**Six-axis industrial robot arm, 20 kg**

**Who needs it and why**
- Machine shops and integrators who load machines, move parts and grind castings.
- They need one floor-mounted arm that serves a machine and the pallets round it, and that their own fitters can keep running.

**Performance**
- Payload 20 kg, with its centre of gravity up to 100 mm in front of the tool face and 100 mm off the tool axis.
- Reach 1.7 m, from the base axis to the wrist centre.
- Swing about the base: at least 280°.
- Speeds of axes 1 to 6: 120, 100, 145, 180, 180 and 225°/s.
- Repeatability ±0.1 mm at full reach.

**Fits and supply**
- Floor: four M16 bolts on a 300 mm square.
- Tool face: ISO 9409-1-50-4-M6.
- Amplifiers and controller stand in a separate 400 V cabinet. The arm must unplug from it.
- Compressed air and 24 V tool signals must be brought up the arm, so that users run no hoses from the floor.

**Environment and safety**
- Indoors, with dust and splashes: IP54.
- ISO 10218-1. Mechanical limits on axes 1 to 3 must stop a full-speed runaway with full load, without damage to the main structure.
- Every axis holds its load when power fails.

**Ownership**
- Mass at most 320 kg.
- Motors and cables can be changed with the arm bolted to the floor.
- The arm knows its position after a year switched off.

**Business**
- 300 arms a year.
- Middle of the market: cost matters, but not ahead of reach and uptime.
- Processes and suppliers are open.

**Design reasoning**

**What 20 kg at 1.7 m asks of the joints**

The shoulder sets the scale. Stretched out level, the load hangs up to 1.81 m from axis 2, its offset included: 20 × 9.81 × 1.81 = 355 N m. I estimate the lower arm, elbow, forearm and wrist at 35, 44, 7 and 11 kg, which adds about 710 N m. Axis 2 must therefore hold about 1,065 N m, and axis 3 about 340 N m.

At the wrist, the offset load gives 49 N m on axis 5 and 20 N m on axis 6. On axis 4 it gives 65 N m, because the tool also stands to one side. Axis 1 carries no weight in torque, but turns about 170 kg m² at full reach.

**One arm beside the turret, and no balancer**

The shoulder stands 160 mm before axis 1 and 425 mm up. The lower arm is 760 mm long. The wrist centre lies 785 mm along the forearm and 165 mm off the elbow axis, so the reach is 160 + 760 + 802 = 1,722 mm.

A gas-spring balancer would relieve axis 2. But a 1,225 N m cycloidal reducer holds the arm alone at 87% of its rating, so the balancer would only add joints and mass.

A fork would hold the lower arm from both sides. A single arm leaves motor 2 open on the other side of the cheek, where a fitter can reach it.

**Keeping the middle of axis 1 free for cables**

A motor on axis 1 would be simplest, but it would push the harness outside, round a 320° swing. I choose a hollow reducer and put the motor 98 mm off centre, with a 22:76 spur pair. A steel tube of 52 mm bore carries the leads through the grease room.

The price is tooth backlash of 0.08 mm. At 76 mm radius and after 36.75:1, that is 0.08 / 76 / 36.75 × 1,850 = 0.05 mm at the flange. The pair is therefore hardened and ground.

**Wrist motors behind the elbow**

Motors in the wrist would save two long shafts. They would also send power and encoder leads across axis 4, and put their weight at the far end. I place three 400 W motors behind the elbow. Axis 4 is driven there through a hollow strain-wave unit. Two concentric steel tubes, 25.4 and 12.7 mm outside, run through it to mitre gears and strain-wave units for axes 5 and 6. No wire passes axis 4.

The aluminium forearm grows more than its steel shafts: 534 mm × 11 × 10⁻⁶ × 40 K = 0.23 mm. Their rear bearings float.

Reducer 4 is sized by its bearing, not its torque. The hardest lift at full reach brings an estimated 820 N m of tilting moment, against about 849 allowed in work.

**Motors and ratios, axis by axis**

| Axis | Load or task | Drive rating | Ratio | Motor speed at full axis speed |
|---|---|---|---|---|
| 1 | 120°/s in 0.5 s | 900 N m | 127 | 2,540 rpm |
| 2 | 1,065 N m | 1,225 N m | 161 | 2,680 rpm |
| 3 | 340 N m | 412 N m | 121 | 2,920 rpm |
| 4 | 65 N m and the head | 118 N m | 171 | 5,120 rpm |
| 5 | 49 N m and the head | 63 N m | 171 | 5,120 rpm |
| 6 | 20 N m | 25 N m | 50 | 1,880 rpm |

The large motors are rated at 3,000 rpm, and the small ones may run at 6,000. Each has a brake. That of axis 2 holds 20 × 161 = 3,220 N m.

**Iron below the elbow, aluminium beyond it**

Base, turret and lower arm are ductile iron. In the same outline, aluminium would bend about 2.4 times as much. Beyond axis 3 every kilogram loads two joints, so elbow housing, forearm, knuckle and head are A356-T6.

All seven are sand castings. At 300 a year they give hollow, closed shapes without dies. They need draft, 2 to 3 mm of stock on machined faces, and openings for their cores. The lower arm's openings become its cable covers and a hatch.

The wrist's caps, the collar, the bearing cartridge and its sleeve are turned from bar, and flat covers are laser-cut. Reducers, motors, mitre gears, bearings, seals and connectors are bought.

On axes 1 and 2 the reducer's spigot centres the link. The pin that clocks it is flattened, so that the two don't fight over the radial distance.

**Stopping a runaway**

At 120°/s and full reach, axis 1 holds ½ × 170 × 2.09² = 370 J. A buffer that takes 90 J is 30 mm across and 30 mm long, so one for 370 J would be some 48 mm each way and leave 1 mm to the turret's drum. A 30 mm polyurethane buffer takes the first 50 J. Then a soft steel pin yields at about 17 kN, rising to 25 kN, and takes 21 × 15 = 315 J in roughly 15 mm of bend. Together that is 365 J, short of the 370 J. Axis 2 has the same pair. Axis 3, with about 90 J, has longer buffers only. The stops lie 1.5° beyond the working range.

**The harness and its two plugs**

Power for six motors and their brakes fills all four module places of one heavy connector. Encoders and tool signals get a second, whose insert doesn't mate with the first.

The harness makes a loop in the base, one at the shoulder and one at the elbow. The base loop twists over about 0.94 m: 160 / 0.94 = 170° a metre each way. Inside the lower arm it is clamped and lies still. Split rubber entries close round the leads. Air and signals end on the elbow lid.

**Putting it together, and taking it apart**

Reducer 1 goes into the turret, and both are lowered onto the base and screwed from below. Reducer 2, the lower arm and the elbow follow. The wrist is shimmed on the bench. Reducer 4, collar, forearm, shafts and wrist then go on from the front, each with screws that stay in reach once the next piece is off. The wrist motors go in from the rear.

Motor 1 lifts out with its pinion, and the wrist motors come out behind the elbow lid. The arm must be propped before motor 2 or 3 is drawn. A forgotten prop would drop it on the fitter, so one flange screw of each motor also holds a yellow warning plate, which must come off before the motor does.

**Check against the brief**

- Payload with its offset: met for holding, by the static sums above, with axis 2 the tightest at 87%. Reducer 4's bearing in hard lifts is to be tested.
- Reach: met, 1,722 mm.
- Swing: met, 320°.
- Speeds: met, within every motor's limit: at most 2,920 of 3,000 rpm, and 5,180 of 6,000 on motor 5 while axis 4 turns too.
- Repeatability: to be tested. The spur pair alone can take 0.05 mm.
- Floor bolts: met, with four 18 mm holes for M16 on a 300 mm square.
- Tool face: met, with threads, dowel hole, 31.5 mm recess and 63 mm spigot. A rim of 102 mm right up to the face would leave tools only the recess to centre in, so its front 6 mm are turned down to the spigot.
- Unplugging from the cabinet: met, apart from the earth cable, which is screwed to the base.
- Air and signals: met as far as the elbow. The last run along the forearm is the user's.
- IP54: to be tested.
- Runaway stops: not met by the sum, and to be tested. Axis 1 falls short even without its motor's rotor, and axis 3 has nothing left for its own. No arm may ship until a stronger stop pin and longer axis 3 buffers are worked out with the rotors counted, and castings and reducers checked for the harder load. Pin and buffer are renewed after a hard hit.
- ISO 10218-1: not met until the runaway stops are. The rest is to be tested, together with the cabinet that stops the drives.
- Holding without power: met by the brakes: 3,220 N m against 1,065 on axis 2, 1,450 against 340 on axis 3, 256 against 65 and 49 plus the head on axes 4 and 5, and 75 against 20 on axis 6.
- Mass: estimated at 273 kg, to be weighed.
- Service on the floor: met for the motors, for 2 and 3 with the arm propped, for 4 to 6 with the tool off or propped. A warning of that on the elbow lid isn't in the model yet. Drawing in a plugged harness is to be tested.
- Position memory: met on capacity, 5.2 Ah / 0.3 mA = 17,300 h, or two years.
- Cost: not costed. Quotes must show whether it suits the middle of the market.

The model doesn't have the required changes yet: it still has the weaker stop pins and the shorter axis 3 buffers, and no warning on the elbow lid.

These weak spots stay open:
- Peak torque in a folded pose can pass the working limit of reducer 4's bearing, though not its static limit. The controller must keep such torque for emergency stops; its limit for each pose has yet to be worked out.
- Axes 4 to 6 have no hard stops. None of the arm's own leads crosses them, but the user's hoses do. The controller must hold them to ±180, ±125 and ±360°, and the hoses need slack for that.
- The pinions' end screws have a short grip and rely on thread locker. They need wedge-locking washers unless a vibration test shows that they hold.
- Under some of the lower arm's cover screws, the drill's point can break into its dry inside. The screws close these holes, which the IP54 test must confirm.

design.py (build123d, millimetres) builds the pieces and their assembly, and ends with product, the parts list, where each made piece names the folder of its shop programs. Part 1 of 5:

FILE: design.py
"""Six-axis industrial arm of 20 kg payload and 1.7 m reach, with a shaft-driven offset wrist."""

import math
from bisect import bisect
from functools import cache, partial
from itertools import accumulate, cycle
from typing import NamedTuple

from build123d import *


# ---------------------------------------------------------------- axes
SHOULDER_X, SHOULDER_Z = -160, 425  # axis 2 from axis 1 and the floor; the robot faces -x
ARM_LENGTH = 760  # axis 2 to axis 3
FOREARM_Z = 165  # axis 3 to axis 4
FOREARM_LENGTH = 785  # axis 3 to axis 5, along axis 4
HEAD_Y = 140  # axis 4 to axis 6, along axis 5
FLANGE_Z = -128  # axis 5 to the tool face
ARM_LEAN, FOREARM_RISE, HEAD_TILT = 28, 29, -90
RANGE_1, RANGE_4, RANGE_6 = (-160, 160), (-180, 180), (-360, 360)
RANGE_2 = (-145, 105)  # from upright; forward is negative
RANGE_3 = (-80, 145)  # from square to the lower arm; forearm down is negative
RANGE_5 = (-125, 125)  # from straight

DRAFT = 1.5  # of the sand castings
STOCK = 3  # on their machined faces
FIT, WIDE_FIT = 0.04, 0.16  # come off the made spigots; the second where the seat is too wide for the boring head
LEAD = 0.5  # lead-in of bores, spigots and shaft ends
EDGE = 0.3  # the cut edges that a hand meets are broken by that much
SHEET, PLATE, THICK_PLATE = 1.9, 3.04, 9.53
GASKET, GASKET_GAP = 1.5, 1.25  # free and squeezed
END_PLAY, FLOAT = 0.2, 1  # behind a bearing that locates its shaft, and behind one that floats
SHIM = 0.5  # behind the mitre gears; it is chosen to set their backlash
WHITE = "#f2f2f0 paint"
PITCH = {3: 0.5, 4: 0.7, 5: 0.8, 6: 1, 8: 1.25, 10: 1.5, 12: 1.75}
CLEARANCE = {3: 3.4, 4: 4.5, 5: 5.5, 6: 6.6, 8: 9, 10: 11, 12: 13.5, 16: 18}
COUNTERBORE = {3: 6, 4: 8, 5: 10, 6: 11, 8: 15, 10: 18, 12: 20, 16: 32}
KEYWAY = {3: (1.8, 1.4, 3), 5: (3, 2.3, 5), 6: (3.5, 2.8, 6), 8: (3.1, 2, 5)}  # DIN 6885, by width: depth in the shaft and in the hub, height; 8 x 5 is its low key
MARK_WIDE, MARK_INTO = 6, 3  # of the zero marks
X, Y, Z = Vector(1, 0, 0), Vector(0, 1, 0), Vector(0, 0, 1)
UP = (Align.CENTER, Align.CENTER, Align.MIN)


# ---------------------------------------------------------------- bought units, as their makers size them
class Servo(NamedTuple):
    flange: float
    thick: float
    pilot: float
    pilot_high: float
    circle: float
    screw: float
    shaft: float
    shaft_long: float
    key: tuple  # width, length, middle from the seat
    body: float
    ends: tuple  # of stator, brake and encoder, from the seat
    cap: float
    sockets: tuple  # power and encoder: thread, place from the seat, foot from the axis


class Reducer(NamedTuple):
    flange: float
    thick: float
    circle: float
    screws: int
    screw: float
    body: float
    back: float  # the body behind the seat
    front: float  # and before it
    output: float
    face: float  # the output face before the seat
    out_circle: float
    out_screws: int
    out_screw: float
    bore: float
    dowel: tuple  # in the output face: diameter, length, circle
    grease: float = 0  # circle of the grease hole in that face
    hub: tuple = ()  # a hollow input: diameter, end behind the seat, bolt circle, thread, shaft diameter


SERVO_3KW = Servo(130, 12, 110, 5, 145, 8, 22, 55, (6, 32, 33), 122, (194, 226, 278), 88, ((23, 158, 66), (17, 254, 52)))
SERVO_1500W = SERVO_3KW._replace(ends=(112, 136, 182), sockets=((23, 84, 66), (17, 160, 52)))
SERVO_400W = Servo(60, 7, 50, 3, 70, 5, 14, 30, (5, 16, 20), 60, (68, 98, 120), 52, ((12, 52, 31), (12, 109, 29)))
REDUCER_1 = Reducer(250, 20, 233, 12, 10, 199, 24, 34, 170, 40, 142, 9, 12, 64, (10, 19, 142), 142, (110, 40, 92, 6, 71))  # hollow cycloidal, size 100C
REDUCER_2 = Reducer(221, 22, 204, 16, 10, 182, 28, 39, 160, 49, 104, 12, 12, 46, (10, 19, 136), 136)  # cycloidal, size 125N
REDUCER_3 = Reducer(190, 18, 175, 16, 8, 160, 22, 35, 130, 43, 90, 8, 12, 46, (8, 20, 90), 112)  # cycloidal, size 40E
# The bearing of reducer 4 carries forearm, wrist and payload, and sets its size. It may carry 849 N m in work and 5400 at rest; it sees 245 N m at a standstill,
# 660 in a lift that takes axes 2 and 3 to full speed in 0.3 s, and 820 in the hardest lift at full reach that the peak torque of axis 3 allows.
REDUCER_4 = Reducer(175, 14, 158, 12, 6, 140, 40, 26, 118, 30, 88, 12, 6, 46, (6, 12, 88), hub=(64, 48, 55, 4, 55))  # strain wave, size 40
REDUCER_5 = Reducer(115, 9, 102, 12, 4, 90, 27.5, 17, 76, 21, 57, 12, 4, 29, (4, 12, 57), hub=(42, 33.5, 35.5, 3, 35))  # size 25
REDUCER_6 = Reducer(95, 8, 84, 12, 3, 74, 25.5, 15, 62, 19, 46, 8, 4, 21, (4, 12, 46), hub=(34, 31.5, 27.5, 3, 26))  # size 20
RATIO_1, RATIO_2, RATIO_3, RATIO_4, RATIO_5, RATIO_6 = 36.75, 161, 121, 80, 80, 50
# The pilots of reducers 1 and 2 centre their links. The pin that clocks each is flattened toward the pilot and away from it, so the distance between the two may scatter.
DIAMOND_HEAD, DIAMOND_SHANK, DIAMOND_LAND = (9.99, 10), (6, 9), 2.5  # DIN 6321 C, 10 g6: diameter and length; the width of its two lands
DIAMOND_HOLE = 5.97  # reamed undersize, so that the shank is tight and the pin can't turn
B6000, B6005, B6800, B6805, B6814 = (10, 26, 8), (25, 47, 12), (10, 19, 5), (25, 37, 7), (70, 90, 10)  # bore, outside, width
TUBE_SEAL, WRIST_SEAL, SEAL_TRACK = (60, 80, 8), (30, 40, 7), (25, 30, 17)  # the last is the hardened ring that a wrist seal runs on
CORD = 2  # of the O-rings in grooves
MOTOR_RING, TUBE_RING, CAP_RING, CARTRIDGE_RING, SLEEVE_RING = 114, 85, 76, 58, 43  # their bores
CORNER_CORD, CORNER = 1.5, 2.1  # of those round the wrist reducers, and the chamfer that they lie in
GREASE_WAY, GREASE_RING = 6, (7, 1.5)  # the grease hole of a reducer's output, and the O-ring round it
ENTRY_BORE = 54  # of every opening for the harness, so that it goes in with its plugs on

# The stops lie OVERRUN beyond each range. At full speed and reach, unbraked, links and payload bring about 370, 200 and 90 J to axes 1 to 3.
# On axes 1 and 2 the buffer takes the first 50 J. Then the neck of the stop pin yields, at 17 kN rising to 25 kN, and takes up to 315 J by bending
# 15 mm at most. On axis 1 that is 5 J short even without the rotor, so its castings and reducer can see more than 25 kN. After such a runaway the pin is sawn off and driven out, and it and its buffer are renewed.
# The longer buffer of axis 3 takes its 90 J, at half its height and 22 kN, and has nothing left for the rotor. Each buffer is only squeezed, against a cast lug, and its stud lies behind it.
OVERRUN = 1.5
BUFFER_D, BUFFER_HIGH, BUFFER_3_HIGH, BUFFER_STUD = 30, 20, 30, (8, 10)  # the last: thread and length of the stud
PIN_HEAD, PIN_SHANK, PIN_RIM = (28, 24), (32, 36), (38, 3)  # diameter and length
PIN_NECK, PIN_LEVER = (24, 17.5), 50  # its diameters at shank and head, so that it yields all along; from the shank to the middle of the head
PIN_PRESS = 0.04


# ---------------------------------------------------------------- features that many pieces have
class Holes(NamedTuple):
    """A set of like holes. kind: drill, ream or tap (d is then the thread)."""
    at: list
    way: Vector
    d: float
    depth: float
    kind: str = "drill"
    seat: tuple = ()  # counterbore or spot face: diameter, depth
    sink: float = 0  # countersink diameter
    pitch: float = 0
    beyond: float = 0  # how deep the core hole goes

    @property
    def lead(self):
        return self.pitch or PITCH[self.d]

    @property
    def core(self):
        """Diameter and depth of the tapping hole."""
        return round(self.d - self.lead + 0.001, 1), self.beyond or self.depth + 2 * self.lead


class Bore(NamedTuple):
    """A round seat, from its mouth at `at` down `way`, with a lead-in."""
    at: Vector
    way: Vector
    d: float
    depth: float
    lead: float = LEAD
    over: float = STOCK + 3  # cast metal that may stand before the mouth


class Mark(NamedTuple):
    """A zero mark: a slot in a rim, open along `out`. At an axis's zero one gauge blade enters the slots of both its links."""
    at: Vector
    out: Vector
    way: Vector
    depth: float = 6


def along(at, way=Z, side=None):
    """The place at `at` with its z along `way` and its x toward `side`."""
    return Location(Plane(Vector(at), side or (Y if abs(Vector(way).X) > 0.9 else X), way))


def heading(frame, way):
    return (frame * Pos(way)).position - frame.position


def ring(at, way, circle, count, start=0):
    return [(along(at, way) * Rot(0, 0, start + 360 * k / count) * Pos(circle / 2, 0)).position for k in range(count)]


def grid(at, size):
    return [(at[0] + x * size[0] / 2, at[1] + y * size[1] / 2) for x in (-1, 1) for y in (-1, 1)]


def tapped(at, way, d, depth, **more):
    return Holes([Vector(p) for p in at], way, d, depth, "tap", **more)


def cleared(at, way, screw, depth, sunk=0, **more):
    return Holes([Vector(p) for p in at], way, CLEARANCE[screw], depth, seat=(COUNTERBORE[screw], sunk) if sunk else (), **more)


def dowelled(at, way, dowel, play=0):
    """Reamed holes for one half of a dowel: pressed, or with play."""
    return Holes([Vector(p) for p in at], way, dowel[0] + play, dowel[1] / 2 + 1, "ream")


def faced(at, way, d, over=STOCK + 3):
    """A round flat whose floor lies at `at`."""
    return Bore(Vector(at) - way, way, d, 1, 0, over)


def port(at, way, through):
    """A grease port M10 x 1 on its spot face."""
    return tapped([Vector(at) - way], way, 10, 11, pitch=1, seat=(16, 1), beyond=through)


def broken(points):
    """An outline of (diameter, z) or (diameter, z, chamfer) corners as (radius, z) points."""
    flat, out = [Vector(p[0] / 2, p[1]) for p in points], []
    for k, p in enumerate(points):
        sides = (flat[k - 1], flat[(k + 1) % len(flat)]) if len(p) > 2 and p[2] else ()
        out += [flat[k] + (q - flat[k]).normalized() * p[2] for q in sides] or [flat[k]]
    return [(round(v.X, 4), round(v.Y, 4)) for v in out]


def half_section(points):
    return Face(Wire.make_polygon([(r, 0, z) for r, z in broken(points)]))


def round_body(points, at=Location()):
    return at * Solid.revolve(half_section(points), 360, Axis.Z)


def hole_body(h):
    steps = [(h.seat[0], -STOCK - 3), h.seat, (h.d, h.seat[1])] if h.seat else [(h.sink, -1), (h.sink, 0), (h.d, (h.sink - h.d) / 2)] if h.sink else [(h.d, -1)]
    steps += [(h.d, h.depth)] + ([(h.core[0], h.depth), h.core] if h.kind == "tap" else [])
    return round_body([(0, steps[0][1]), *steps, (0, steps[-1][1])])


def bore_body(b):
    mouth = [(b.d + 2 * b.lead, -b.over), (b.d + 2 * b.lead, 0), (b.d, b.lead)] if b.lead else [(b.d, -b.over)]
    return round_body([(0, -b.over), *mouth, (b.d, b.depth), (0, b.depth)], along(b.at, b.way))


def mark_outline(m):
    radius = MARK_WIDE / 2
    return along(m.at - m.way - m.out * MARK_INTO, m.way, m.out) * belt([(radius, 0, radius), (radius + 8, 0, radius)])


def machine(*features):
    """Takes bores, marks and holes off the part that is being built."""
    cutters = [bore_body(f) for f in features if isinstance(f, Bore)]
    cutters += [Solid.extrude(mark_outline(f), f.way * (f.depth + 1)) for f in features if isinstance(f, Mark)]
    cutters += [along(p, f.way) * hole for f in features if isinstance(f, Holes) for hole in [hole_body(f)] for p in f.at]
    if cutters:
        add(cutters, mode=Mode.SUBTRACT)


def belt(circles, inset=0):
    """The face inside a band laid counter-clockwise round circles (x, y, r); it passes outside those of negative r."""
    spots = [(Vector(x, y), r - inset) for x, y, r in circles]
    pairs = list(zip(spots, spots[1:] + spots[:1]))
    turns = [math.atan2((b - a).Y, (b - a).X) - math.acos((r - s) / (b - a).length) for (a, r), (b, s) in pairs]
    pieces, out = [], lambda t: Vector(math.cos(t), math.sin(t))
    for k, ((a, r), (b, s)) in enumerate(pairs):
        sweep = (turns[k] - turns[k - 1]) % math.tau - (math.tau if r < 0 else 0)
        pieces.append(Edge.make_three_point_arc(*(a + out(turns[k - 1] + sweep * f) * r for f in (0, 0.5, 1))))
        pieces.append(Edge.make_line(a + out(turns[k]) * r, b + out(turns[k]) * s))
    return Face(Wire(pieces))


def oblong(x0, x1, y0, y1, r):
    return [(x1 - r, y0 + r, r), (x1 - r, y1 - r, r), (x0 + r, y1 - r, r), (x0 + r, y0 + r, r)]


def mirrored(half):
    return [*half, *((-x, y, r) for x, y, r in reversed(half))]


def side_plane(y=0):
    """Sketches in x and z, at y."""
    return Plane.XZ.offset(-y)


def drafted(circles, y0, y1, edge=0, draft=DRAFT):
    """A side outline drawn from y0 to y1 with draft, its far edge rounded."""
    way = 1 if y1 > y0 else -1
    with BuildPart() as lump:
        extrude(side_plane(y0) * belt(circles), abs(y1 - y0), dir=Y * way, taper=draft)
        if edge:
            fillet(lump.faces().sort_by(Axis((0, 0, 0), Y * way))[-1].edges(), edge)
    return lump.part


def disc(at, way, d, high, edge=0, draft=DRAFT):
    """A round boss, pad or core that narrows along `way`."""
    with BuildPart() as boss:
        revolve(half_section([(0, 0), (d, 0), (d - 2 * high * math.tan(math.radians(draft)), high), (0, high)]), Axis.Z)
        if edge:
            fillet(boss.edges().filter_by(GeomType.CIRCLE).sort_by(Axis.Z)[-1], edge)
    return along(at, way) * boss.part


def blend(lump, radius):
    """Adds a lump to the part that is being built, with a fillet where they meet."""
    add(lump)
    fillet(edges(Select.NEW), radius)


def section(x, wide, high, n):
    """An oval across x, twice as wide and high as given; n: 2 an ellipse, 3 full. It is its upper and lower half."""
    turns = [k * math.pi / 400 for k in range(401)]
    fine = [Vector(x, wide * math.copysign(abs(math.cos(t)) ** (2 / n), math.cos(t)), high * abs(math.sin(t)) ** (2 / n) * (0 < t < math.pi)) for t in turns]
    run = [0, *accumulate((b - a).length for a, b in zip(fine, fine[1:]))]
    spots = [(bisect(run, s := run[-1] * k / 12) - 1, s) for k in range(1, 12)]
    points = [fine[0], *(fine[i] + (fine[i + 1] - fine[i]) * ((s - run[i]) / (run[i + 1] - run[i])) for i, s in spots), fine[-1]]
    return [Edge.make_spline([Vector(p.X, p.Y, way * p.Z) for p in points], [Z * way * run[-1] / 12, Z * -way * run[-1] / 12], parameters=list(range(13)), scale=False) for way in (1, -1)]


def polar(radius, angle, x=0, z=0):
    """A place in a side outline; the angle runs from straight up toward the rear."""
    return x + radius * math.sin(math.radians(angle)), z + radius * math.cos(math.radians(angle))


def swung(circles, angle, x=0, z=0):
    """The circles of a side outline, turned about its origin by that angle and moved to (x, z)."""
    return [(*polar(ahead, angle + 90, *polar(out, angle, x, z)), r) for ahead, out, r in circles]


def drawn_in(high):
    """How far draft takes a wall back over that height."""
    return high * math.tan(math.radians(DRAFT))


def buffer_thread(at, out, pull):
    """The thread for a buffer that stands square on a lug's drafted flank."""
    return tapped([at], -(out + pull * drawn_in(1)).normalized(), BUFFER_STUD[0], BUFFER_STUD[1] + 2, beyond=BUFFER_STUD[1] + 7)


# ---------------------------------------------------------------- base
FOOT_HIGH, FOOT_RELIEF, FOOT_R = 25, 6, 42
FOOT_PLATE = (376, 350)
BOLT_SQUARE = 300  # four M16 floor bolts and two 12 mm dowels
BASE_R, BASE_TOP, BASE_WALL, BASE_DRAFT = 160, 160, 13, 3
BASE_REAR, BASE_REAR_WIDE = 266, 184
RIB_FRONT, RIB_WIDE = -186, 72
TUNNEL_WIDE, TUNNEL_Z = 136, (40, 144)
BASE_CEILING = 134
TOP_PAD, TOP_RELIEF = 290, 2  # the machined ring under the turret, and how far the cast top lies below it
STOP_1_R, STOP_1_Z = 163, 189  # middle of the buffers
STOP_1_HALF = 180 - RANGE_1[1] - OVERRUN - math.degrees(math.asin(PIN_HEAD[0] / 2 / STOP_1_R))  # from the front to their faces
LUG_1_FOOT, LUG_1_STEP, LUG_1_WIDE = 144, 170, 56
FEET = [Vector(x, y, FOOT_HIGH) for x in (-BOLT_SQUARE / 2, BOLT_SQUARE / 2) for y in (-BOLT_SQUARE / 2, BOLT_SQUARE / 2)]


def base_lug():
    """The stop of axis 1, on the front rib."""
    high, flank = BUFFER_D / 2 + 3, BUFFER_HIGH + drawn_in(BUFFER_D)
    with BuildPart() as lug:
        outline = oblong(-STOP_1_R - BUFFER_D / 2 - 1.5, -STOP_1_R + BUFFER_D / 2 + 2, -LUG_1_WIDE / 2, LUG_1_WIDE / 2, 9)
        extrude(Pos(0, 0, LUG_1_FOOT) * belt(outline), STOP_1_Z + high - LUG_1_FOOT, dir=Z, taper=DRAFT)
        fillet(lug.faces().sort_by(Axis.Z)[-1].edges(), 2)
        for side in (-1, 1):  # the room of each buffer, with a fillet at the foot of its flank
            room = drafted(oblong(-40, 40, *sorted((side * flank, side * -40)), 6), BUFFER_D, LUG_1_STEP - STOP_1_Z, 3)
            add(Rot(0, 0, 180 + side * STOP_1_HALF) * Pos(STOP_1_R, 0, STOP_1_Z) * Rot(90, 0, 0) * room, mode=Mode.SUBTRACT)
    return lug.part


@cache
def base_skin():
    with BuildPart() as body:
        with BuildSketch(Plane.XY.offset(FOOT_HIGH)) as plan:
            Circle(BASE_R)
            Rectangle(BASE_REAR + 20, BASE_REAR_WIDE, align=(Align.MIN, Align.CENTER))
            Rectangle(-RIB_FRONT, RIB_WIDE, align=(Align.MAX, Align.CENTER))
            fillet([v for v in plan.vertices() if 0 < v.X < BASE_R], 50)
            fillet([v for v in plan.vertices() if -BASE_R < v.X < 0 and abs(v.Y) > 1], 10)
            fillet([v for v in plan.vertices() if v.X < -BASE_R - 15], 16)
        extrude(amount=BASE_TOP - TOP_RELIEF - FOOT_HIGH, taper=BASE_DRAFT)
        fillet(body.faces().sort_by(Axis.Z)[-1].edges(), 5)
        split(bisect_by=Plane((BASE_REAR + STOCK + 2, 0, FOOT_HIGH), z_dir=X.rotate(Axis.Y, -1.2)), keep=Keep.BOTTOM)
        add(disc(Z * (BASE_TOP - TOP_RELIEF - 1), Z, TOP_PAD, TOP_RELIEF + STOCK + 1))
        add(base_lug())
        with BuildSketch(Plane.XY.offset(FOOT_HIGH)) as plate:
            Rectangle(*FOOT_PLATE)
            with GridLocations(BOLT_SQUARE, BOLT_SQUARE, 2, 2):
                RectangleRounded(2 * FOOT_R, 2 * FOOT_R, 30)
            fillet([v for v in plate.vertices() if min(abs(abs(v.X) - FOOT_PLATE[0] / 2), abs(abs(v.Y) - FOOT_PLATE[1] / 2)) < 1e-6], 12)
        extrude(amount=FOOT_HIGH - FOOT_RELIEF, dir=-Z, taper=DRAFT)
        fillet([e for e in body.edges().filter_by(GeomType.CIRCLE) if abs(e.radius - BASE_R) < 0.01], 6)
        for foot in FEET:
            add(disc((foot.X, foot.Y, FOOT_RELIEF + 1), -Z, 2 * FOOT_R - 4, FOOT_RELIEF + STOCK + 1, draft=5))
    return body.part


@cache
def base_room():
    with BuildPart() as room:
        add(disc((0, 0, -30), Z, 2 * (BASE_R - BASE_WALL + 3), BASE_CEILING + 30, 12, BASE_DRAFT))
        with BuildSketch(Plane.YZ.offset(100)):
            with Locations((0, sum(TUNNEL_Z) / 2)):
                RectangleRounded(TUNNEL_WIDE, TUNNEL_Z[1] - TUNNEL_Z[0], 10)
        extrude(amount=BASE_REAR - 60)
        with BuildSketch(Plane.XY.offset(FOOT_HIGH)):  # the front rib is hollow
            with Locations((RIB_FRONT + BASE_WALL + 30, 0)):
                RectangleRounded(60, RIB_WIDE - 2 * BASE_WALL, 11)
        extrude(amount=BASE_CEILING - FOOT_HIGH, taper=BASE_DRAFT)
        add(disc((0, 0, BASE_CEILING - 1), Z, 56, 60))
    return room.part


# ---------------------------------------------------------------- turret
DRUM_R, DRUM_FOOT = 138, 164
SEAT_1_Z = 196  # of reducer 1
GEAR_ROOM = (248, 222, 256)  # diameter, floor and ceiling
DECK_Z, DECK_R, DECK_TAB = (249, 270), 148, 196
PAD_Z = 292  # seat of motor 1
GEAR_1 = (2, 76, 22)  # module, teeth of the centre wheel and of the pinion
MOTOR_1_ANGLE = -77
MOTOR_1 = (X * (GEAR_1[0] * (GEAR_1[1] + GEAR_1[2]) / 2)).rotate(Axis.Z, MOTOR_1_ANGLE) + Z * PAD_Z
PAD_FRONT, PAD_BACK = -166, -29
BULGE_R, BULGE_FOOT = 52, 204
CHEEK_R, CHEEK_Y = 131, (-27, 67)
RECESS_R, MOTOR_2_Y, SEAT_2_Y = 121, -12, 46
STOP_2_R, STOP_2_ANGLE, STOP_2_Y = 151, -21, 71  # the head of the pin on the arm, and the buffers that it meets
STOP_2_TURNS = [(angle + STOP_2_ANGLE + way * OVERRUN, way) for angle, way in zip(RANGE_2, (-1, 1))]
LUG_2_Y, LUG_2_SIZE = 88, (38, 36)  # radial and along the blow
PIN_1_AT, PIN_1_BOSS = Vector(STOP_1_R, 0, STOP_1_Z + PIN_LEVER), 56  # the pin that meets the buffers of axis 1 hangs in the tab of the deck
DECK_RELIEF = (-360, 87, 400, 604)  # x, y, z and diameter: here the lower arm passes at its front stop
MARK_PAD = (133, 50)  # on the front of the cheek: from axis 2, high
PLUG_1_Z = 232
FLANGE_2_ROOM, GREASE_2_Y = 246, 14  # round reducer 2, and the floor of its grease room


@cache
def turret_skin():
    def roofed(outline, low, high):  # top and underside fall away from the parting
        fall = 200 * math.tan(math.radians(1.1))
        roof = [(0, low), (200, low + fall), (200, high - fall), (0, high), (-200, high - fall), (-200, low + fall)]
        return Solid.extrude(Pos(0, 0, low - 1) * outline.face(), Z * (high - low + 2)) & Solid.extrude(Face(Wire.make_polygon([(-300, *p) for p in roof])), X * 600)

    cheek = [(SHOULDER_X, SHOULDER_Z, CHEEK_R), (-103, 222, 12), (-72, 240, 12)]
    deck = belt([(0, 0, DECK_R), (-134, -35, 18)]) + belt([(100, -60, 10), (DECK_TAB - 16, -30, 16), (DECK_TAB - 16, 30, 16), (100, 60, 10)])
    pad = belt([(77, PAD_FRONT + 18, 18), (81, 0, 18), (50, 34, 18), (-52, 42, 10), (-54, 0, 10), (-28, PAD_FRONT + 18, 18)])
    with BuildPart() as body:
        with Locations((0, 0, DRUM_FOOT - STOCK)):
            Cylinder(DRUM_R, DECK_Z[0] + 6 - DRUM_FOOT + STOCK, align=UP)
        add(disc((MOTOR_1.X, MOTOR_1.Y, DECK_Z[0] + 8), -Z, 2 * BULGE_R, DECK_Z[0] + 8 - BULGE_FOOT, 16, 0))
        add(disc((MOTOR_1.X, -130, PLUG_1_Z), -Y, 28, 26, 2, 4))
        add(roofed(deck, *DECK_Z))
        boss = oblong(DRUM_R - 14, STOP_1_R + PIN_1_BOSS / 2, PIN_1_AT.Z, PIN_1_AT.Z + PIN_SHANK[1] + PIN_RIM[1], 5)
        add(drafted(boss, 0, -PIN_1_BOSS / 2, 3) + drafted(boss, 0, PIN_1_BOSS / 2, 3))
        add(roofed(pad, DECK_Z[0] - 1, PAD_Z + STOCK + 2))
        fillet([e for e in body.edges(Select.NEW) if e.bounding_box().min.Z > DECK_Z[1] - 6], 5)
        x, y, z, across = DECK_RELIEF
        add(disc((x, DECK_R + 2, z), -Y, across, DECK_R + 2 - y), mode=Mode.SUBTRACT)
        add(drafted(cheek, 0, CHEEK_Y[0], 4, 1.2) + drafted(cheek, 0, CHEEK_Y[1], 2, 1.2))
        fillet([e for e in body.edges(Select.NEW).filter_by(Axis.X) if e.center().Y < 0 and abs(e.center().Z - DECK_Z[1]) < 2], 5)
        way_of_pin = drafted(oblong(SHOULDER_X - 150, SHOULDER_X + 10, SHOULDER_Z - 220, SHOULDER_Z - 60, 5), CHEEK_Y[1] + 1, STOP_2_Y - BUFFER_D / 2 - 4)
        add(way_of_pin - disc((SHOULDER_X, SEAT_2_Y, SHOULDER_Z), Y, 2 * CHEEK_R + 4, 30), mode=Mode.SUBTRACT)
        add(drafted(oblong(SHOULDER_X - MARK_PAD[0], SHOULDER_X - CHEEK_R + 8, SHOULDER_Z - MARK_PAD[1] / 2, SHOULDER_Z + MARK_PAD[1] / 2, 3), 0, CHEEK_Y[1] - 3, draft=1.2))
        add(disc((SHOULDER_X, CHEEK_Y[0] - 1, SHOULDER_Z), Y, 2 * RECESS_R, MOTOR_2_Y + 2 - CHEEK_Y[0] + 1, 4, 4), mode=Mode.SUBTRACT)
        add(drafted(oblong(SHOULDER_X - 68, SHOULDER_X + 68, SHOULDER_Z - 68, SHOULDER_Z + 68, 12), MOTOR_2_Y + 3, MOTOR_2_Y - STOCK, draft=5))
        for turn, way in STOP_2_TURNS:  # the lugs that carry the buffers of axis 2
            (wide, long), flank = LUG_2_SIZE, PIN_HEAD[0] / 2 + BUFFER_HIGH - drawn_in(STOP_2_Y)
            ends, top = sorted((way * flank, way * (flank + long))), STOP_2_R + wide / 2
            add(drafted(swung(oblong(*ends, top - wide, top, 5), turn, SHOULDER_X, SHOULDER_Z), 0, LUG_2_Y, 1.5))
            ends = sorted((way * (flank + 1), way * (flank + long + 14)))
            add(drafted(swung(oblong(*ends, top - wide - 28, top - 14, 10), turn, SHOULDER_X, SHOULDER_Z), 0, CHEEK_Y[1] - 3, 3))
        add(disc((SHOULDER_X, CHEEK_Y[1] + 1, SHOULDER_Z), -Y, FLANGE_2_ROOM - 4, CHEEK_Y[1] + 1 - SEAT_2_Y - STOCK), mode=Mode.SUBTRACT)
        add(disc((SHOULDER_X, SEAT_2_Y + 4, SHOULDER_Z), -Y, REDUCER_2.body - 5, SEAT_2_Y + 4 - GREASE_2_Y, 6), mode=Mode.SUBTRACT)
        pilot = SERVO_3KW.pilot - 2 * STOCK
        add(round_body([(0, -20), (pilot, -20), (pilot - 2, 0), (pilot, 20), (0, 20)], along((SHOULDER_X, 0, SHOULDER_Z), Y)), mode=Mode.SUBTRACT)
    return body.part


@cache
def turret_room():
    across, floor, ceiling = GEAR_ROOM
    low, seat, bearing, way = REDUCER_1.flange - 2, REDUCER_1.body - 2 * STOCK, TUBE_SEAL[1] - 2 * STOCK, ENTRY_BORE - 2 * STOCK
    outline = [(0, DRUM_FOOT - 40), (low, DRUM_FOOT - 40), (low, SEAT_1_Z - STOCK), (seat, SEAT_1_Z - STOCK), (seat, floor), (across, floor, 4),
               (across, ceiling, 6), (bearing, ceiling), (bearing, ceiling + 14, 3), (way, ceiling + 14), (way, PAD_Z + 30), (0, PAD_Z + 30)]
    with BuildPart() as room:
        revolve(half_section(outline), Axis.Z)
        add(disc((MOTOR_1.X, MOTOR_1.Y, PAD_Z + 30), -Z, 68, PAD_Z + 30 - floor - 0.5, 5, 0))
        add(disc((-92, 14, ceiling - 10), Z, 58, 46, 16, 4))  # the foot of the cheek is hollow
    return room.part


# ---------------------------------------------------------------- lower arm, upright, from axis 2
HUB_R, HEAD_R, ARM_WALL = 131, 101, 8
ARM_NEAR, ARM_PARTING = 92, 102
ARM_FAR = (163, 143)  # at the shoulder and at the elbow
SKIRT_Y = 70
ARM_OUTLINE = [(0, 0, HUB_R), (162, 192, -120), (923, 368, -900), (0, ARM_LENGTH, HEAD_R), (-1604, 640, -1500), (1370, 110, 1500)]
WINDOW_D, WINDOW_EDGE, COVER_CIRCLE, COVER_D = 132, 4, 146, 160
WINDOWS = ((0, 168), (ARM_LENGTH, 149))  # z and seat y
HATCH_AT, HATCH_WINDOW, HATCH_SIZE = Vector(-46, 158, 380), (54, 150), (80, 176)
FLOOR_2_Y, HEADS_SUNK = 117, 10  # the floor of the shoulder hub; in both hubs the screw heads are sunk, out of the harness's way
ELBOW_BOSS_Y, ELBOW_BOSS_D = 72, 180  # with the rim of the elbow housing it shuts in the screws of reducer 3
OUTLET_Y = (105, 103)  # of the grease passages, which run in ribs to the rear edge
STOP_3_R, STOP_3_Y, STOP_3_ANGLE, STOP_3_APART = 113, 75, 180, 18  # middle of the buffers of axis 3; middle of their lug, and from there to them
STOP_3_HALF = STOP_3_APART + math.degrees(math.atan(BUFFER_3_HIGH / (2 * STOP_3_R - BUFFER_D)))  # and to their faces
STOP_3_TOP = 67  # of that lug
BUFFERS_3 = [Pos(0, 0, ARM_LENGTH) * Rot(0, STOP_3_ANGLE + side * STOP_3_APART, 0) * along((-side * BUFFER_3_HIGH / 2, STOP_3_Y, STOP_3_R), X * side, Z) for side in (-1, 1)]
PIN_2_AT, PIN_2_BOSS = Vector(0, STOP_2_Y + PIN_LEVER, STOP_2_R).rotate(Axis.Y, STOP_2_ANGLE), 52  # its boss joins both walls
ARM_CLIP_AT, ARM_EARTH_AT = Vector(-29.5, 108, HATCH_AT.Z), Vector(-34, 108, 338)  # tops of two bosses behind the hatch


def arm_far_plane(inset=0):
    return Plane((0, ARM_FAR[0] - inset, 0), z_dir=(0, ARM_LENGTH, ARM_FAR[0] - ARM_FAR[1]))


@cache
def arm_skin():
    with BuildPart() as back:
        add(drafted(ARM_OUTLINE, ARM_PARTING, ARM_FAR[0] + 10, draft=2))
        split(bisect_by=arm_far_plane(), keep=Keep.BOTTOM)
        fillet(back.faces().sort_by(Axis.Y)[-1].edges(), 14)
    corners = [(BUFFERS_3[k] * Pos(out * (BUFFER_D / 2 - 6), 0, drawn_in(ARM_NEAR + 1 - STOP_3_Y) - 5)).position for k, out in ((1, -1), (1, 1), (0, 1), (0, -1))]
    lug = [(p.X, p.Z, 5) for p in corners]
    with BuildPart() as body:
        add(drafted(ARM_OUTLINE, ARM_PARTING, ARM_NEAR, 6, 2) + back.part)
        add(disc((0, ARM_PARTING - 2, 0), -Y, 2 * HUB_R - 0.6, ARM_PARTING - 2 - SKIRT_Y, 1.5, 1.2))
        add(disc((0, SKIRT_Y - 1, 0), Y, FLANGE_2_ROOM + 1, 19, 4, 2), mode=Mode.SUBTRACT)
        blend(disc((0, ARM_NEAR + 1, ARM_LENGTH), -Y, ELBOW_BOSS_D, ARM_NEAR + 1 + STOCK - ELBOW_BOSS_Y), 3)
        blend(drafted(lug, ARM_NEAR + 1, STOP_3_TOP, 2), 3)
        for z, y in WINDOWS:
            blend(disc((0, y - 14, z), Y, COVER_D + 4, 14 + STOCK, draft=3), 3)
        wide, long = HATCH_SIZE
        blend(drafted(oblong(HATCH_AT.X - wide / 2 - 2, HATCH_AT.X + wide / 2 + 2, HATCH_AT.Z - long / 2 - 2, HATCH_AT.Z + long / 2 + 2, 22), HATCH_AT.Y - 12, HATCH_AT.Y + STOCK, draft=3), 3)
    return body.part


@cache
def arm_room():
    wide, long = HATCH_WINDOW
    with BuildPart() as room:
        extrude(side_plane(ARM_NEAR + ARM_WALL) * belt(ARM_OUTLINE, ARM_WALL + 1), 80, dir=Y)
        split(bisect_by=arm_far_plane(ARM_WALL), keep=Keep.BOTTOM)
        fillet([e for f in room.faces().sort_by(SortBy.AREA)[-2:] for e in f.edges()], 8)
        add(disc((0, ARM_NEAR, 0), Y, 2 * HUB_R + 4, ARM_WALL + 3, draft=0), mode=Mode.SUBTRACT)
        add(disc((0, ARM_NEAR, 0), Y, REDUCER_2.output + 30, FLOOR_2_Y - ARM_NEAR, 6, 20), mode=Mode.SUBTRACT)
        add(disc((PIN_2_AT.X, ARM_NEAR, PIN_2_AT.Z), Y, PIN_2_BOSS + 2, ARM_FAR[0] - ARM_NEAR), mode=Mode.SUBTRACT)
        add([disc((p.X, ARM_NEAR, p.Z), Y, 24, p.Y - ARM_NEAR, 2, 5) for p in (ARM_CLIP_AT, ARM_EARTH_AT)], mode=Mode.SUBTRACT)
        for r, z, rim, y in zip((REDUCER_2, REDUCER_3), (0, ARM_LENGTH), (HUB_R, HEAD_R), OUTLET_Y):
            add(drafted(oblong(r.grease / 2 - 9, rim + 8, z - 11, z + 11, 8), ARM_NEAR, y + 11, 4, 3), mode=Mode.SUBTRACT)
        for z, y in WINDOWS:
            add(disc((0, y + 35, z), -Y, WINDOW_D + 2, 60))
            fillet([e for e in room.edges(Select.NEW) if e.length > WINDOW_D], WINDOW_EDGE)
        add(drafted(oblong(HATCH_AT.X - wide / 2, HATCH_AT.X + wide / 2, HATCH_AT.Z - long / 2, HATCH_AT.Z + long / 2, 12), HATCH_AT.Y + 35, HATCH_AT.Y - 24, draft=0.01))
    return room.part


# ---------------------------------------------------------------- elbow housing, forearm level, from axis 3
NOSE_X, NOSE_R, ELBOW_REAR, ELBOW_WALL = -130, 87, 138, 7  # reducer 4 sits on the nose, and its flange carries the outline on
BOX_TOP, BOX_SHOULDER = 303, (52, 283, 18)
BOX_FRONT = (-98, 225, 27)  # a point of the sloping front, and its lean
DISC_R, DISC_Y = 101, (-43, 64)
LUG_3_Y, LUG_3_LONG, LUG_3_WIDE = 89, 40, (35, 46)  # along the blow, and radial: the second lug runs into the box
WAY_3_R, WAY_3_Y, WAY_3_EDGE = 133, 57, 18  # the far side is relieved for the buffers of axis 3
MOTOR_3_Y, SEAT_3_Y = -46, 35
BOX_FLOOR, BULKHEAD_X, GEAR_ROOM_X, GREASE_3_Y = 99, -41, -73, -18
GEAR_4 = (1.5, 64, 30)  # module, teeth of the wrist wheels and of their pinions
WRIST_MOTOR_Y = 31
WRIST_MOTOR_Z = FOREARM_Z + math.sqrt((GEAR_4[0] * (GEAR_4[1] + GEAR_4[2]) / 2) ** 2 - WRIST_MOTOR_Y**2)
BRACKET_SCREWS = ((38, 116), (62, 180), (24, 268))  # and their mirror images
BRACKET_DOWEL = (60, 150)
LID_SCREWS, LID_BOSS = ((30, 92), (73, 138), (56, 288)), 13
BOX_SECTION = [(0, FOREARM_Z, NOSE_R - 0.5), BOX_SHOULDER, (0, BOX_TOP - 500, 500), (-BOX_SHOULDER[0], *BOX_SHOULDER[1:])]
LAND = mirrored([(*BRACKET_SCREWS[0], 7), (*BRACKET_DOWEL, 7), (*BRACKET_SCREWS[1], 7), (WRIST_MOTOR_Y, WRIST_MOTOR_Z, 31), (*BRACKET_SCREWS[2], 7)])
LAND_MIDDLE, LAND_CORNER, LAND_PLAY = Vector(0, FOREARM_Z + 20), 20, 4  # the bracket's room is milled that much wider than its land
LAND_ROOM = [(p.X, p.Y, LAND_CORNER) for y, z, r in LAND for p in [Vector(y, z) + (Vector(y, z) - LAND_MIDDLE).normalized() * (r + LAND_PLAY - LAND_CORNER)]]
HARNESS_GLAND, GLAND_PAD, GLAND_DEEP = Vector(2, 86, 180), 64, 10
MOTOR_SLOT, MOTOR_SLOT_WIDE = Vector(106, 0, FOREARM_Z - NOSE_R), 20  # for the leads of motor 3; it is open toward the lid
COUPLING_D, COUPLING_HUB, COUPLING_GAP, COUPLING_SCREW = 30, 11, 13, 10.5  # jaw coupling of axis 6, size 14; the last from the axis
KEY_PORT = Vector(BULKHEAD_X + COUPLING_HUB / 2, NOSE_R - 2.5, FOREARM_Z + COUPLING_SCREW)  # the way to its clamp screw
VALVE_THREADS_AT = [Vector(x, y, BOX_TOP) for x, y in grid((60, 0), (60, 40))]  # for the user's valves


@cache
def elbow_skin():
    rear = ELBOW_REAR + STOCK
    with BuildPart() as box:
        extrude(Plane.YZ.offset(rear) * belt(BOX_SECTION), 290, dir=-X)
        x, z, lean = BOX_FRONT
        with BuildSketch(Plane((x, 0, z), X.rotate(Axis.Y, lean), Z.rotate(Axis.Y, lean))):  # the front, crowned for draft
            with Locations((900, 0)):
                Circle(900)
        extrude(amount=400, both=True, mode=Mode.INTERSECT)
        front = [f for f in box.faces().filter_by(GeomType.CYLINDER) if abs(f.normal_at().X) > 0.5]
        fillet([e for f in front for e in f.outer_wire().edges() if e.center().Z > FOREARM_Z + 20], 14)
    web = [(0, 0, DISC_R), (86, 120, 12), (-114, 118, 16)]
    with BuildPart() as body:
        add(box.part)
        with Locations(along((NOSE_X - STOCK, 0, FOREARM_Z), X, Z)):
            Cylinder(NOSE_R, rear - NOSE_X + STOCK, align=UP)
        fillet([e for e in body.edges(Select.NEW) if NOSE_X < e.center().X < 0 and e.center().Z > FOREARM_Z + 20], 8)
        split(bisect_by=Plane.YZ.offset(NOSE_X - STOCK))
        blend(drafted(web, 0, DISC_Y[0], 5) + drafted(web, 0, WAY_3_Y, 2), 4)
        add(disc(Y * LUG_3_Y, -Y, 2 * WAY_3_R, LUG_3_Y - WAY_3_Y, WAY_3_EDGE), mode=Mode.SUBTRACT)
        add(disc(Y * (WAY_3_Y - 3), Y, 2 * DISC_R - 3.2, DISC_Y[1] - WAY_3_Y + 3, 1.5))
        add(drafted(oblong(-67, 67, -67, 67, 12), DISC_Y[0] + 1, MOTOR_3_Y - STOCK, draft=5))
        add(drafted([(-84, 10, 4), (-80, 66, 5), (-101, 66, 5)], DISC_Y[0] - 1, -22, 1.5, 3), mode=Mode.SUBTRACT)  # lightening pocket
        for angle, way, wide in zip(RANGE_3, (1, -1), LUG_3_WIDE):  # lugs that meet the buffers of axis 3
            flank, foot = -drawn_in(STOP_3_Y), REDUCER_3.flange / 2 + 1
            outline = oblong(*sorted((way * flank, way * (flank + LUG_3_LONG))), foot, foot + wide, 5)
            add(drafted(swung(outline, STOP_3_ANGLE - angle + way * (OVERRUN + STOP_3_HALF)), 0, LUG_3_Y, 1.5))
        add(disc((0, DISC_Y[1] + 1, 0), -Y, REDUCER_3.flange - 2, DISC_Y[1] + 1 - SEAT_3_Y - STOCK, 2), mode=Mode.SUBTRACT)
        add(disc((0, SEAT_3_Y + 4, 0), -Y, REDUCER_3.body - 5, SEAT_3_Y + 4 - GREASE_3_Y, 6), mode=Mode.SUBTRACT)  # grease room
        add(disc((0, MOTOR_3_Y - STOCK - 1, 0), Y, SERVO_1500W.pilot - 2 * STOCK, GREASE_3_Y - MOTOR_3_Y + STOCK + 2, draft=2), mode=Mode.SUBTRACT)
        add(disc(HARNESS_GLAND - Y * 20, Y, GLAND_PAD + 2, 20 + STOCK, draft=3))
    return body.part


@cache
def elbow_room():
    gears = [(0, FOREARM_Z, 52.5), (WRIST_MOTOR_Y, WRIST_MOTOR_Z, 27), (-WRIST_MOTOR_Y, WRIST_MOTOR_Z, 27)]
    with BuildPart() as room:
        with BuildSketch(Plane.YZ.offset(BULKHEAD_X - 2)):
            add(belt(BOX_SECTION, ELBOW_WALL))
            with Locations((0, BOX_FLOOR)):
                Rectangle(200, 100, align=(Align.CENTER, Align.MAX), mode=Mode.SUBTRACT)
        extrude(amount=ELBOW_REAR - BULKHEAD_X + 45)
        add(disc(Y * LUG_3_Y, -Y, 2 * (WAY_3_R + ELBOW_WALL - 1), LUG_3_Y - WAY_3_Y + ELBOW_WALL - 1, WAY_3_EDGE + ELBOW_WALL - 1), mode=Mode.SUBTRACT)
        extrude(Plane.YZ.offset(BULKHEAD_X - 3) * belt(LAND), STOCK + 3, dir=X, mode=Mode.SUBTRACT)
        for y, z in LID_SCREWS[1:]:
            add([disc((ELBOW_REAR + STOCK, side * y, z), -X, LID_BOSS, 24, 3, 0) for side in (-1, 1)], mode=Mode.SUBTRACT)
        add([disc(p, -Z, 17, 18, 3, 5) for p in VALVE_THREADS_AT], mode=Mode.SUBTRACT)
        add([disc(HARNESS_GLAND, -Y, GLAND_PAD + 2, GLAND_DEEP + 1, 2, 5), disc(KEY_PORT + Y * 2, -Y, 24, 12, 2, 5)], mode=Mode.SUBTRACT)
        extrude(Plane.YZ.offset(GEAR_ROOM_X) * belt(gears), 45, dir=X)
        seat, wheels = REDUCER_4.body - 2 * STOCK, 2 * gears[0][2] + 4
        steps = [(seat, NOSE_X - 40), (seat, GEAR_ROOM_X - 14), (wheels, GEAR_ROOM_X - 2), (wheels, BULKHEAD_X - 14)]
        add(round_body([(0, steps[0][1]), *steps, (0, steps[-1][1])], along(Z * FOREARM_Z, X)))
    return room.part


# ---------------------------------------------------------------- forearm, along z from its root
COLLAR_X, ROOT_X = (-146, -190), -171  # from axis 3; the root's flange and its screws lie sunk in the collar
KNUCKLE_NECK = 80  # from axis 5
TUBE_LONG = FOREARM_LENGTH - KNUCKLE_NECK + ROOT_X
TUBE_D, TUBE_WALL, TUBE_STOCK, TUBE_FILLET = (120, 114), 7, 2, 3
ROOT_D, NECK_D, TUBE_FLANGE_THICK = 148, 140, 12
ROOT_CIRCLE, NECK_CIRCLE, HEADS_FLAT = 136, 128, 5.5  # the screws of both flanges go in from outside; the last is from their circle to the end of their flat
NECK_PILOT, BULKHEAD_THICK, NECK_DOWEL = 70, 14, (6, 16, 96)


@cache
def forearm_skin():
    end, root, neck, foot = TUBE_LONG + TUBE_STOCK, ROOT_D + 2 * TUBE_STOCK, NECK_D + 2 * TUBE_STOCK, TUBE_FLANGE_THICK + TUBE_STOCK
    with BuildPart() as body:
        revolve(half_section([(0, -TUBE_STOCK), (root, -TUBE_STOCK), (root, foot - 0.3), (TUBE_D[0], foot + 1), (TUBE_D[1], TUBE_LONG - foot - 1), (neck, TUBE_LONG - foot + 0.3), (neck, end), (0, end)]), Axis.Z)
        fillet([e for e in body.edges().filter_by(GeomType.CIRCLE) if e.radius < TUBE_D[0] / 2 + 1], TUBE_FILLET)
    return body.part


@cache
def forearm_room():
    wall, floor = 2 * TUBE_WALL, TUBE_LONG - BULKHEAD_THICK
    with BuildPart() as room:
        revolve(half_section([(0, -60), (TUBE_D[0] - wall, -60), (TUBE_D[0] - wall, 0), (TUBE_D[1] - wall, floor - 1, 4), (57, floor), (57, TUBE_LONG + 60), (0, TUBE_LONG + 60)]), Axis.Z)
    return room.part


# ---------------------------------------------------------------- knuckle and head, from the crossing of axes 4 and 5
KNUCKLE_ROWS = ((0, 60, 75, 3), (12, 60, 74.6, 3), (36, 61.5, 73, 2.7), (62, 68, 71, 2.2), (KNUCKLE_NECK + STOCK, NECK_D / 2, NECK_D / 2, 2))  # x, half width, half height, fullness
BARREL_R, SEAT_5_Y, CAP_Y = 63, 82.5, -56
CAP_D, CAP_THICK, CAP_PILOT, CAP_CIRCLE = 101, 6, 80, 90
BEARING_5_X, CARTRIDGE_D = 42, 62

KNUCKLE_PORT_AT = (36, 69)  # x and z of the sunk grease plugs above and below the neck
HEAD_SIDES, SEAT_6_Z, SEAT_6_R = (84, 196), -92, 54
HEAD_ROWS = ((0, 55, 65, 4), (10, 55, 64.8, 4), (40, 55, 62.5, 3), (68, 54.6, 58, 2.3), (STOCK - SEAT_6_Z, SEAT_6_R, SEAT_6_R, 2))
HEAD_RIM = ((104, -64), (122, -75, 1), (122, -82, 1), (104, -85))  # round the leg: diameter and z
HEAD_FLOOR = 118


def bulb(rows):
    """A body that is round about y before x = 0 and runs through oval rows behind it."""
    upper = section(*rows[0])[0]
    with BuildPart() as body:
        revolve(Face(Wire([upper, Edge.make_line(upper @ 1, upper @ 0)])), Axis((0, 0, 0), -Y), 180)
        add(Solid.make_loft([Wire(section(*row)) for row in rows]))
    return body.part


@cache
def knuckle_skin():
    with BuildPart() as body:
        add(bulb(KNUCKLE_ROWS))
        blend(disc((0, 20, 0), Y, 2 * BARREL_R + 3, SEAT_5_Y + STOCK - 20, draft=1.2), 4)
        add(disc((0, -30, 0), -Y, CAP_D + 3, -CAP_Y - 30 + 2, draft=3))
    return body.part


@cache
def knuckle_room():
    near, far = CAP_PILOT - 2 * STOCK, REDUCER_5.body - 2 * STOCK
    with BuildPart() as room:
        add(round_body([(0, CAP_Y - 40), (near, CAP_Y - 40), (near, -42), (104, -42), (132, -18), (132, 18), (104, 44), (far, 52), (far, SEAT_5_Y + 40), (0, SEAT_5_Y + 40)], along((0, 0, 0), Y)))
        add(disc((KNUCKLE_NECK, 0, 0), -X, CARTRIDGE_D + 18, KNUCKLE_NECK - BEARING_5_X - 6, 3, 2), mode=Mode.SUBTRACT)
        add(disc((20, 0, 0), X, CARTRIDGE_D - 2 * STOCK, KNUCKLE_NECK + 20, draft=0))
    return room.part


@cache
def head_skin():
    near, far = HEAD_SIDES[0] - STOCK, HEAD_SIDES[1] + STOCK
    with BuildPart() as body:
        add(along((0, HEAD_Y, 0), X, -Z) * bulb(HEAD_ROWS))
        add(round_body([(0, near), (2 * BARREL_R, near), (2 * BARREL_R, HEAD_Y - 16), (0, HEAD_Y - 14)], along((0, 0, 0), Y)))
        add(disc(Y * HEAD_Y, Y, CAP_D + 3, far - HEAD_Y, draft=0))
        add(round_body(HEAD_RIM, Pos(0, HEAD_Y)))
    return body.part


@cache
def head_room():
    (near, far), floor, opening, skirt = HEAD_SIDES, HEAD_FLOOR + 2, CAP_PILOT - 2 * STOCK, REDUCER_5.flange + 2 - 2 * STOCK
    with BuildPart() as room:
        add(round_body([(0, floor), (104, floor, 6), (104, far - 14, 6), (opening, far - 14), (opening, far + 40), (0, far + 40)], along((0, 0, 0), Y)))
        add(round_body([(0, near - 40), (skirt, near - 40), (skirt, near + 10, 2), (70, near + 14), (14, near + 14), (14, floor + 1), (0, floor + 1)], along((0, 0, 0), Y)))
        add(round_body([(0, SEAT_6_Z - 40), (68, SEAT_6_Z - 40), (68, -62), (45, -54), (45, -40), (0, -40)], Pos(0, HEAD_Y)))
    return room.part


# ---------------------------------------------------------------- bought parts
def seal_groove(bore, z, way=1):
    """The groove of a face O-ring of that bore, sunk from z along `way`."""
    return round_body([(bore - 0.6, z), (bore + 2 * CORD + 0.8, z), (bore + 2 * CORD + 0.8, z + way * 0.8 * CORD), (bore - 0.6, z + way * 0.8 * CORD)])


def key_place(shaft, width, z):
    """The floor of a keyseat on the x side of a shaft along z."""
    return along((shaft / 2 - KEYWAY[width][0], 0, z), X, Z)


def cut_keyseat(shaft, width, length, z):
    with BuildSketch(key_place(shaft, width, z), mode=Mode.PRIVATE) as seat:
        SlotOverall(length, width)
    extrude(seat.sketch, width, mode=Mode.SUBTRACT)


def cut_keyway(bore, width, z0, z1):
    add(Solid.make_box(bore / 2 + KEYWAY[width][1], width, z1 - z0, Plane((0, -width / 2, z0))), mode=Mode.SUBTRACT)


def socket(thread, z, foot):
    """A motor's threaded receptacle, which points along x."""
    with BuildPart() as boss:
        with BuildSketch(Plane((foot, 0, -z), Y, X)):
            RectangleRounded(thread * 1.45, thread * 1.45, 3)
        extrude(amount=-14 if thread > 12 else -6)
        with Locations(along((foot, 0, -z), X)):
            Cylinder(thread / 2, 0.5 * thread, align=UP)
    return boss.part


def servo_corners(m, z=0):
    return ring((0, 0, z), Z, m.circle, 4, 45)


@cache
def make_servo_stator(m):
    end = m.ends[0]
    with BuildPart() as stator:
        with BuildSketch(Plane.XY.offset(-m.thick)):
            RectangleRounded(m.body, m.body, m.body / 9)
            with PolarLocations(m.circle / 2 + 1, 4, 45):  # flutes for the screws and their key
                SlotCenterPoint((30, 0), (0, 0), 2.6 * m.screw, mode=Mode.SUBTRACT)
        extrude(amount=m.thick - end)
        with BuildSketch():
            RectangleRounded(m.flange, m.flange, m.flange / 13)
        extrude(amount=-m.thick)
        add(round_body([(0, 0), (m.pilot, 0), (m.pilot, m.pilot_high, LEAD), (0, m.pilot_high)]))
        for z in (0.25 * end, 0.62 * end):  # joints of the end shields
            with BuildSketch(Plane.XY.offset(-z)):
                Rectangle(2 * m.body, 2 * m.body)
                RectangleRounded(m.body - 1.5, m.body - 1.5, 3, mode=Mode.SUBTRACT)
            extrude(amount=1, mode=Mode.SUBTRACT)
        add(socket(*m.sockets[0]))
        add(round_body([(0, -end), (0.56 * m.body, -end), (0.56 * m.body, -20), (m.shaft + 7, -20), (m.shaft + 7, 9), (0, 9)]), mode=Mode.SUBTRACT)
        machine(cleared(servo_corners(m), -Z, m.screw, m.thick))
        if m.flange > 100:
            add(seal_groove(MOTOR_RING, 0, -1), mode=Mode.SUBTRACT)
    return stator.part


@cache
def make_servo_brake(m):
    a, b, _ = m.ends
    d = m.body - 4
    with BuildPart() as brake:
        revolve(half_section([(m.shaft + 1, -a), (d, -a), (d, -(a + b) / 2, 1), (d - m.body / 9, -(a + b) / 2), (d - m.body / 9, -b, 2), (m.shaft + 1, -b)]), Axis.Z)
        if m.flange > 100:  # the heads of its tie bolts
            add([along(p, -Z) * make_cap_screw(4, 4) for p in ring(Z * -b, Z, m.cap + 4, 4, 45)])
    return brake.part


@cache
def make_servo_encoder(m):
    _, b, c = m.ends
    with BuildPart() as cap:
        revolve(half_section([(m.shaft + 1, -b), (m.cap, -b), (m.cap, -c), (0, -c), (0, -b - 12), (m.shaft + 1, -b - 12)]), Axis.Z)
        fillet(cap.edges().filter_by(GeomType.CIRCLE).sort_by(Axis.Z)[0], m.cap / 20)
        add(socket(*m.sockets[1]))
        if m.flange > 100:  # flutes for the tie bolts
            machine(Holes(ring(Z * -b, Z, m.cap + 4, 4, 45), -Z, 11, c - b + 1))
    return cap.part


def shaft_end_hole(m):
    """DIN 332, form D."""
    return Holes([Z * m.shaft_long], -Z, *{22: (8, 19), 14: (5, 12.5)}[m.shaft])


@cache
def make_servo_rotor(m):
    a, b, _ = m.ends
    iron, collar = 0.56 * m.body - 1, m.shaft + 6
    with BuildPart() as rotor:
        revolve(half_section([(0, -b - 11), (m.shaft, -b - 11), (m.shaft, 2 - a), (iron, 2 - a), (iron, -22), (collar, -22), (collar, m.pilot_high), (m.shaft, m.pilot_high),
                              (m.shaft, m.shaft_long, LEAD), (0, m.shaft_long)]), Axis.Z)
        cut_keyseat(m.shaft, *m.key)
        machine(shaft_end_hole(m))
    return rotor.part


@cache
def make_plug(thread):
    """An angled circular plug: it screws on along z and its lead leaves along x."""
    d = thread + 6 if thread > 12 else thread + 3
    with BuildPart() as plug:
        revolve(half_section([(thread, 0), (d, 0, 0.5), (d, 0.45 * thread, 0.5), (d - 3, 0.45 * thread), (d - 3, 1.35 * thread, 2), (0, 1.35 * thread), (0, 0.5 * thread), (thread, 0.5 * thread)]), Axis.Z)
        with Locations(along((0, 0, 0.9 * thread), X)):
            Cylinder(0.36 * thread, thread, align=UP)
    return plug.part


def case_ring(r):
    return r.body + 2


@cache
def make_reducer_case(r):
    """The seat is z = 0; the output looks up."""
    inner = r.hub[4] + 1 if r.screw < 8 else r.output + 1
    steps = [(r.output + 1, r.front), (r.output + 1, 2), (inner, 2)] if r.screw < 8 else [(inner, r.front)]
    with BuildPart() as case:
        revolve(half_section([(inner, -r.back), (r.body, -r.back, 0.8), (r.body, 0), (r.flange, 0, LEAD), (r.flange, r.thick, LEAD), (r.body, r.thick), (r.body, r.front, 0.8), *steps]), Axis.Z)
        machine(cleared(ring((0, 0, r.thick), Z, r.circle, r.screws), -Z, r.screw, r.thick))
        if r.screw >= 8:
            add(seal_groove(case_ring(r), 0), mode=Mode.SUBTRACT)
    return case.part


def output_ring(r):
    return TUBE_RING if r is REDUCER_1 else r.bore + 10


def on_output(r, frame, circle, places, rise=0):
    """Points `rise` before the output face of a reducer that stands in `frame`, in screw pitches from its x."""
    return [(frame * Rot(0, 0, 360 * k / r.out_screws) * Pos(circle / 2, 0, r.face + rise)).position for k in places]


def output_screws(r, frame, rise=0):
    return on_output(r, frame, r.out_circle, [k + 0.5 for k in range(r.out_screws)], rise)


def output_dowel(r, frame):
    return on_output(r, frame, r.dowel[2], [r.out_screws // 2])


def output_holes(r):
    return Holes(output_screws(r, Location()), -Z, r.out_screw, 1.5 * r.out_screw + (2 if r.screw >= 8 else 0))


@cache
def make_reducer_output(r):
    bore, low = r.hub[4] + 0.1 if r.hub else r.bore, 2.3 if r.screw < 8 else -r.back
    mouth = [(bore + 8, r.face, LEAD), (bore + 8, 5.9), (bore, 5.9)] if r is REDUCER_1 else [(bore, r.face, LEAD)]
    with BuildPart() as output:
        revolve(half_section([(bore, low), (r.output, low), (r.output, r.face, LEAD), *mouth]), Axis.Z)
        machine(output_holes(r), dowelled(output_dowel(r, Location()), -Z, r.dowel, FIT / 2))
        if r.grease:
            mouth = on_output(r, Location(), r.grease, [0])
            machine(Holes(mouth, -Z, GREASE_WAY, r.face + r.back + 1, seat=(GREASE_RING[0] + 2 * GREASE_RING[1], 0.8 * GREASE_RING[1])))
            add(seal_groove(output_ring(r), r.face, -1), mode=Mode.SUBTRACT)
    return output.part


def input_holes(r):
    return Holes(ring((0, 0, -r.hub[1]), Z, r.hub[2], 6), Z, r.hub[3], {3: 4.5, 4: 7, 6: 11}[r.hub[3]])
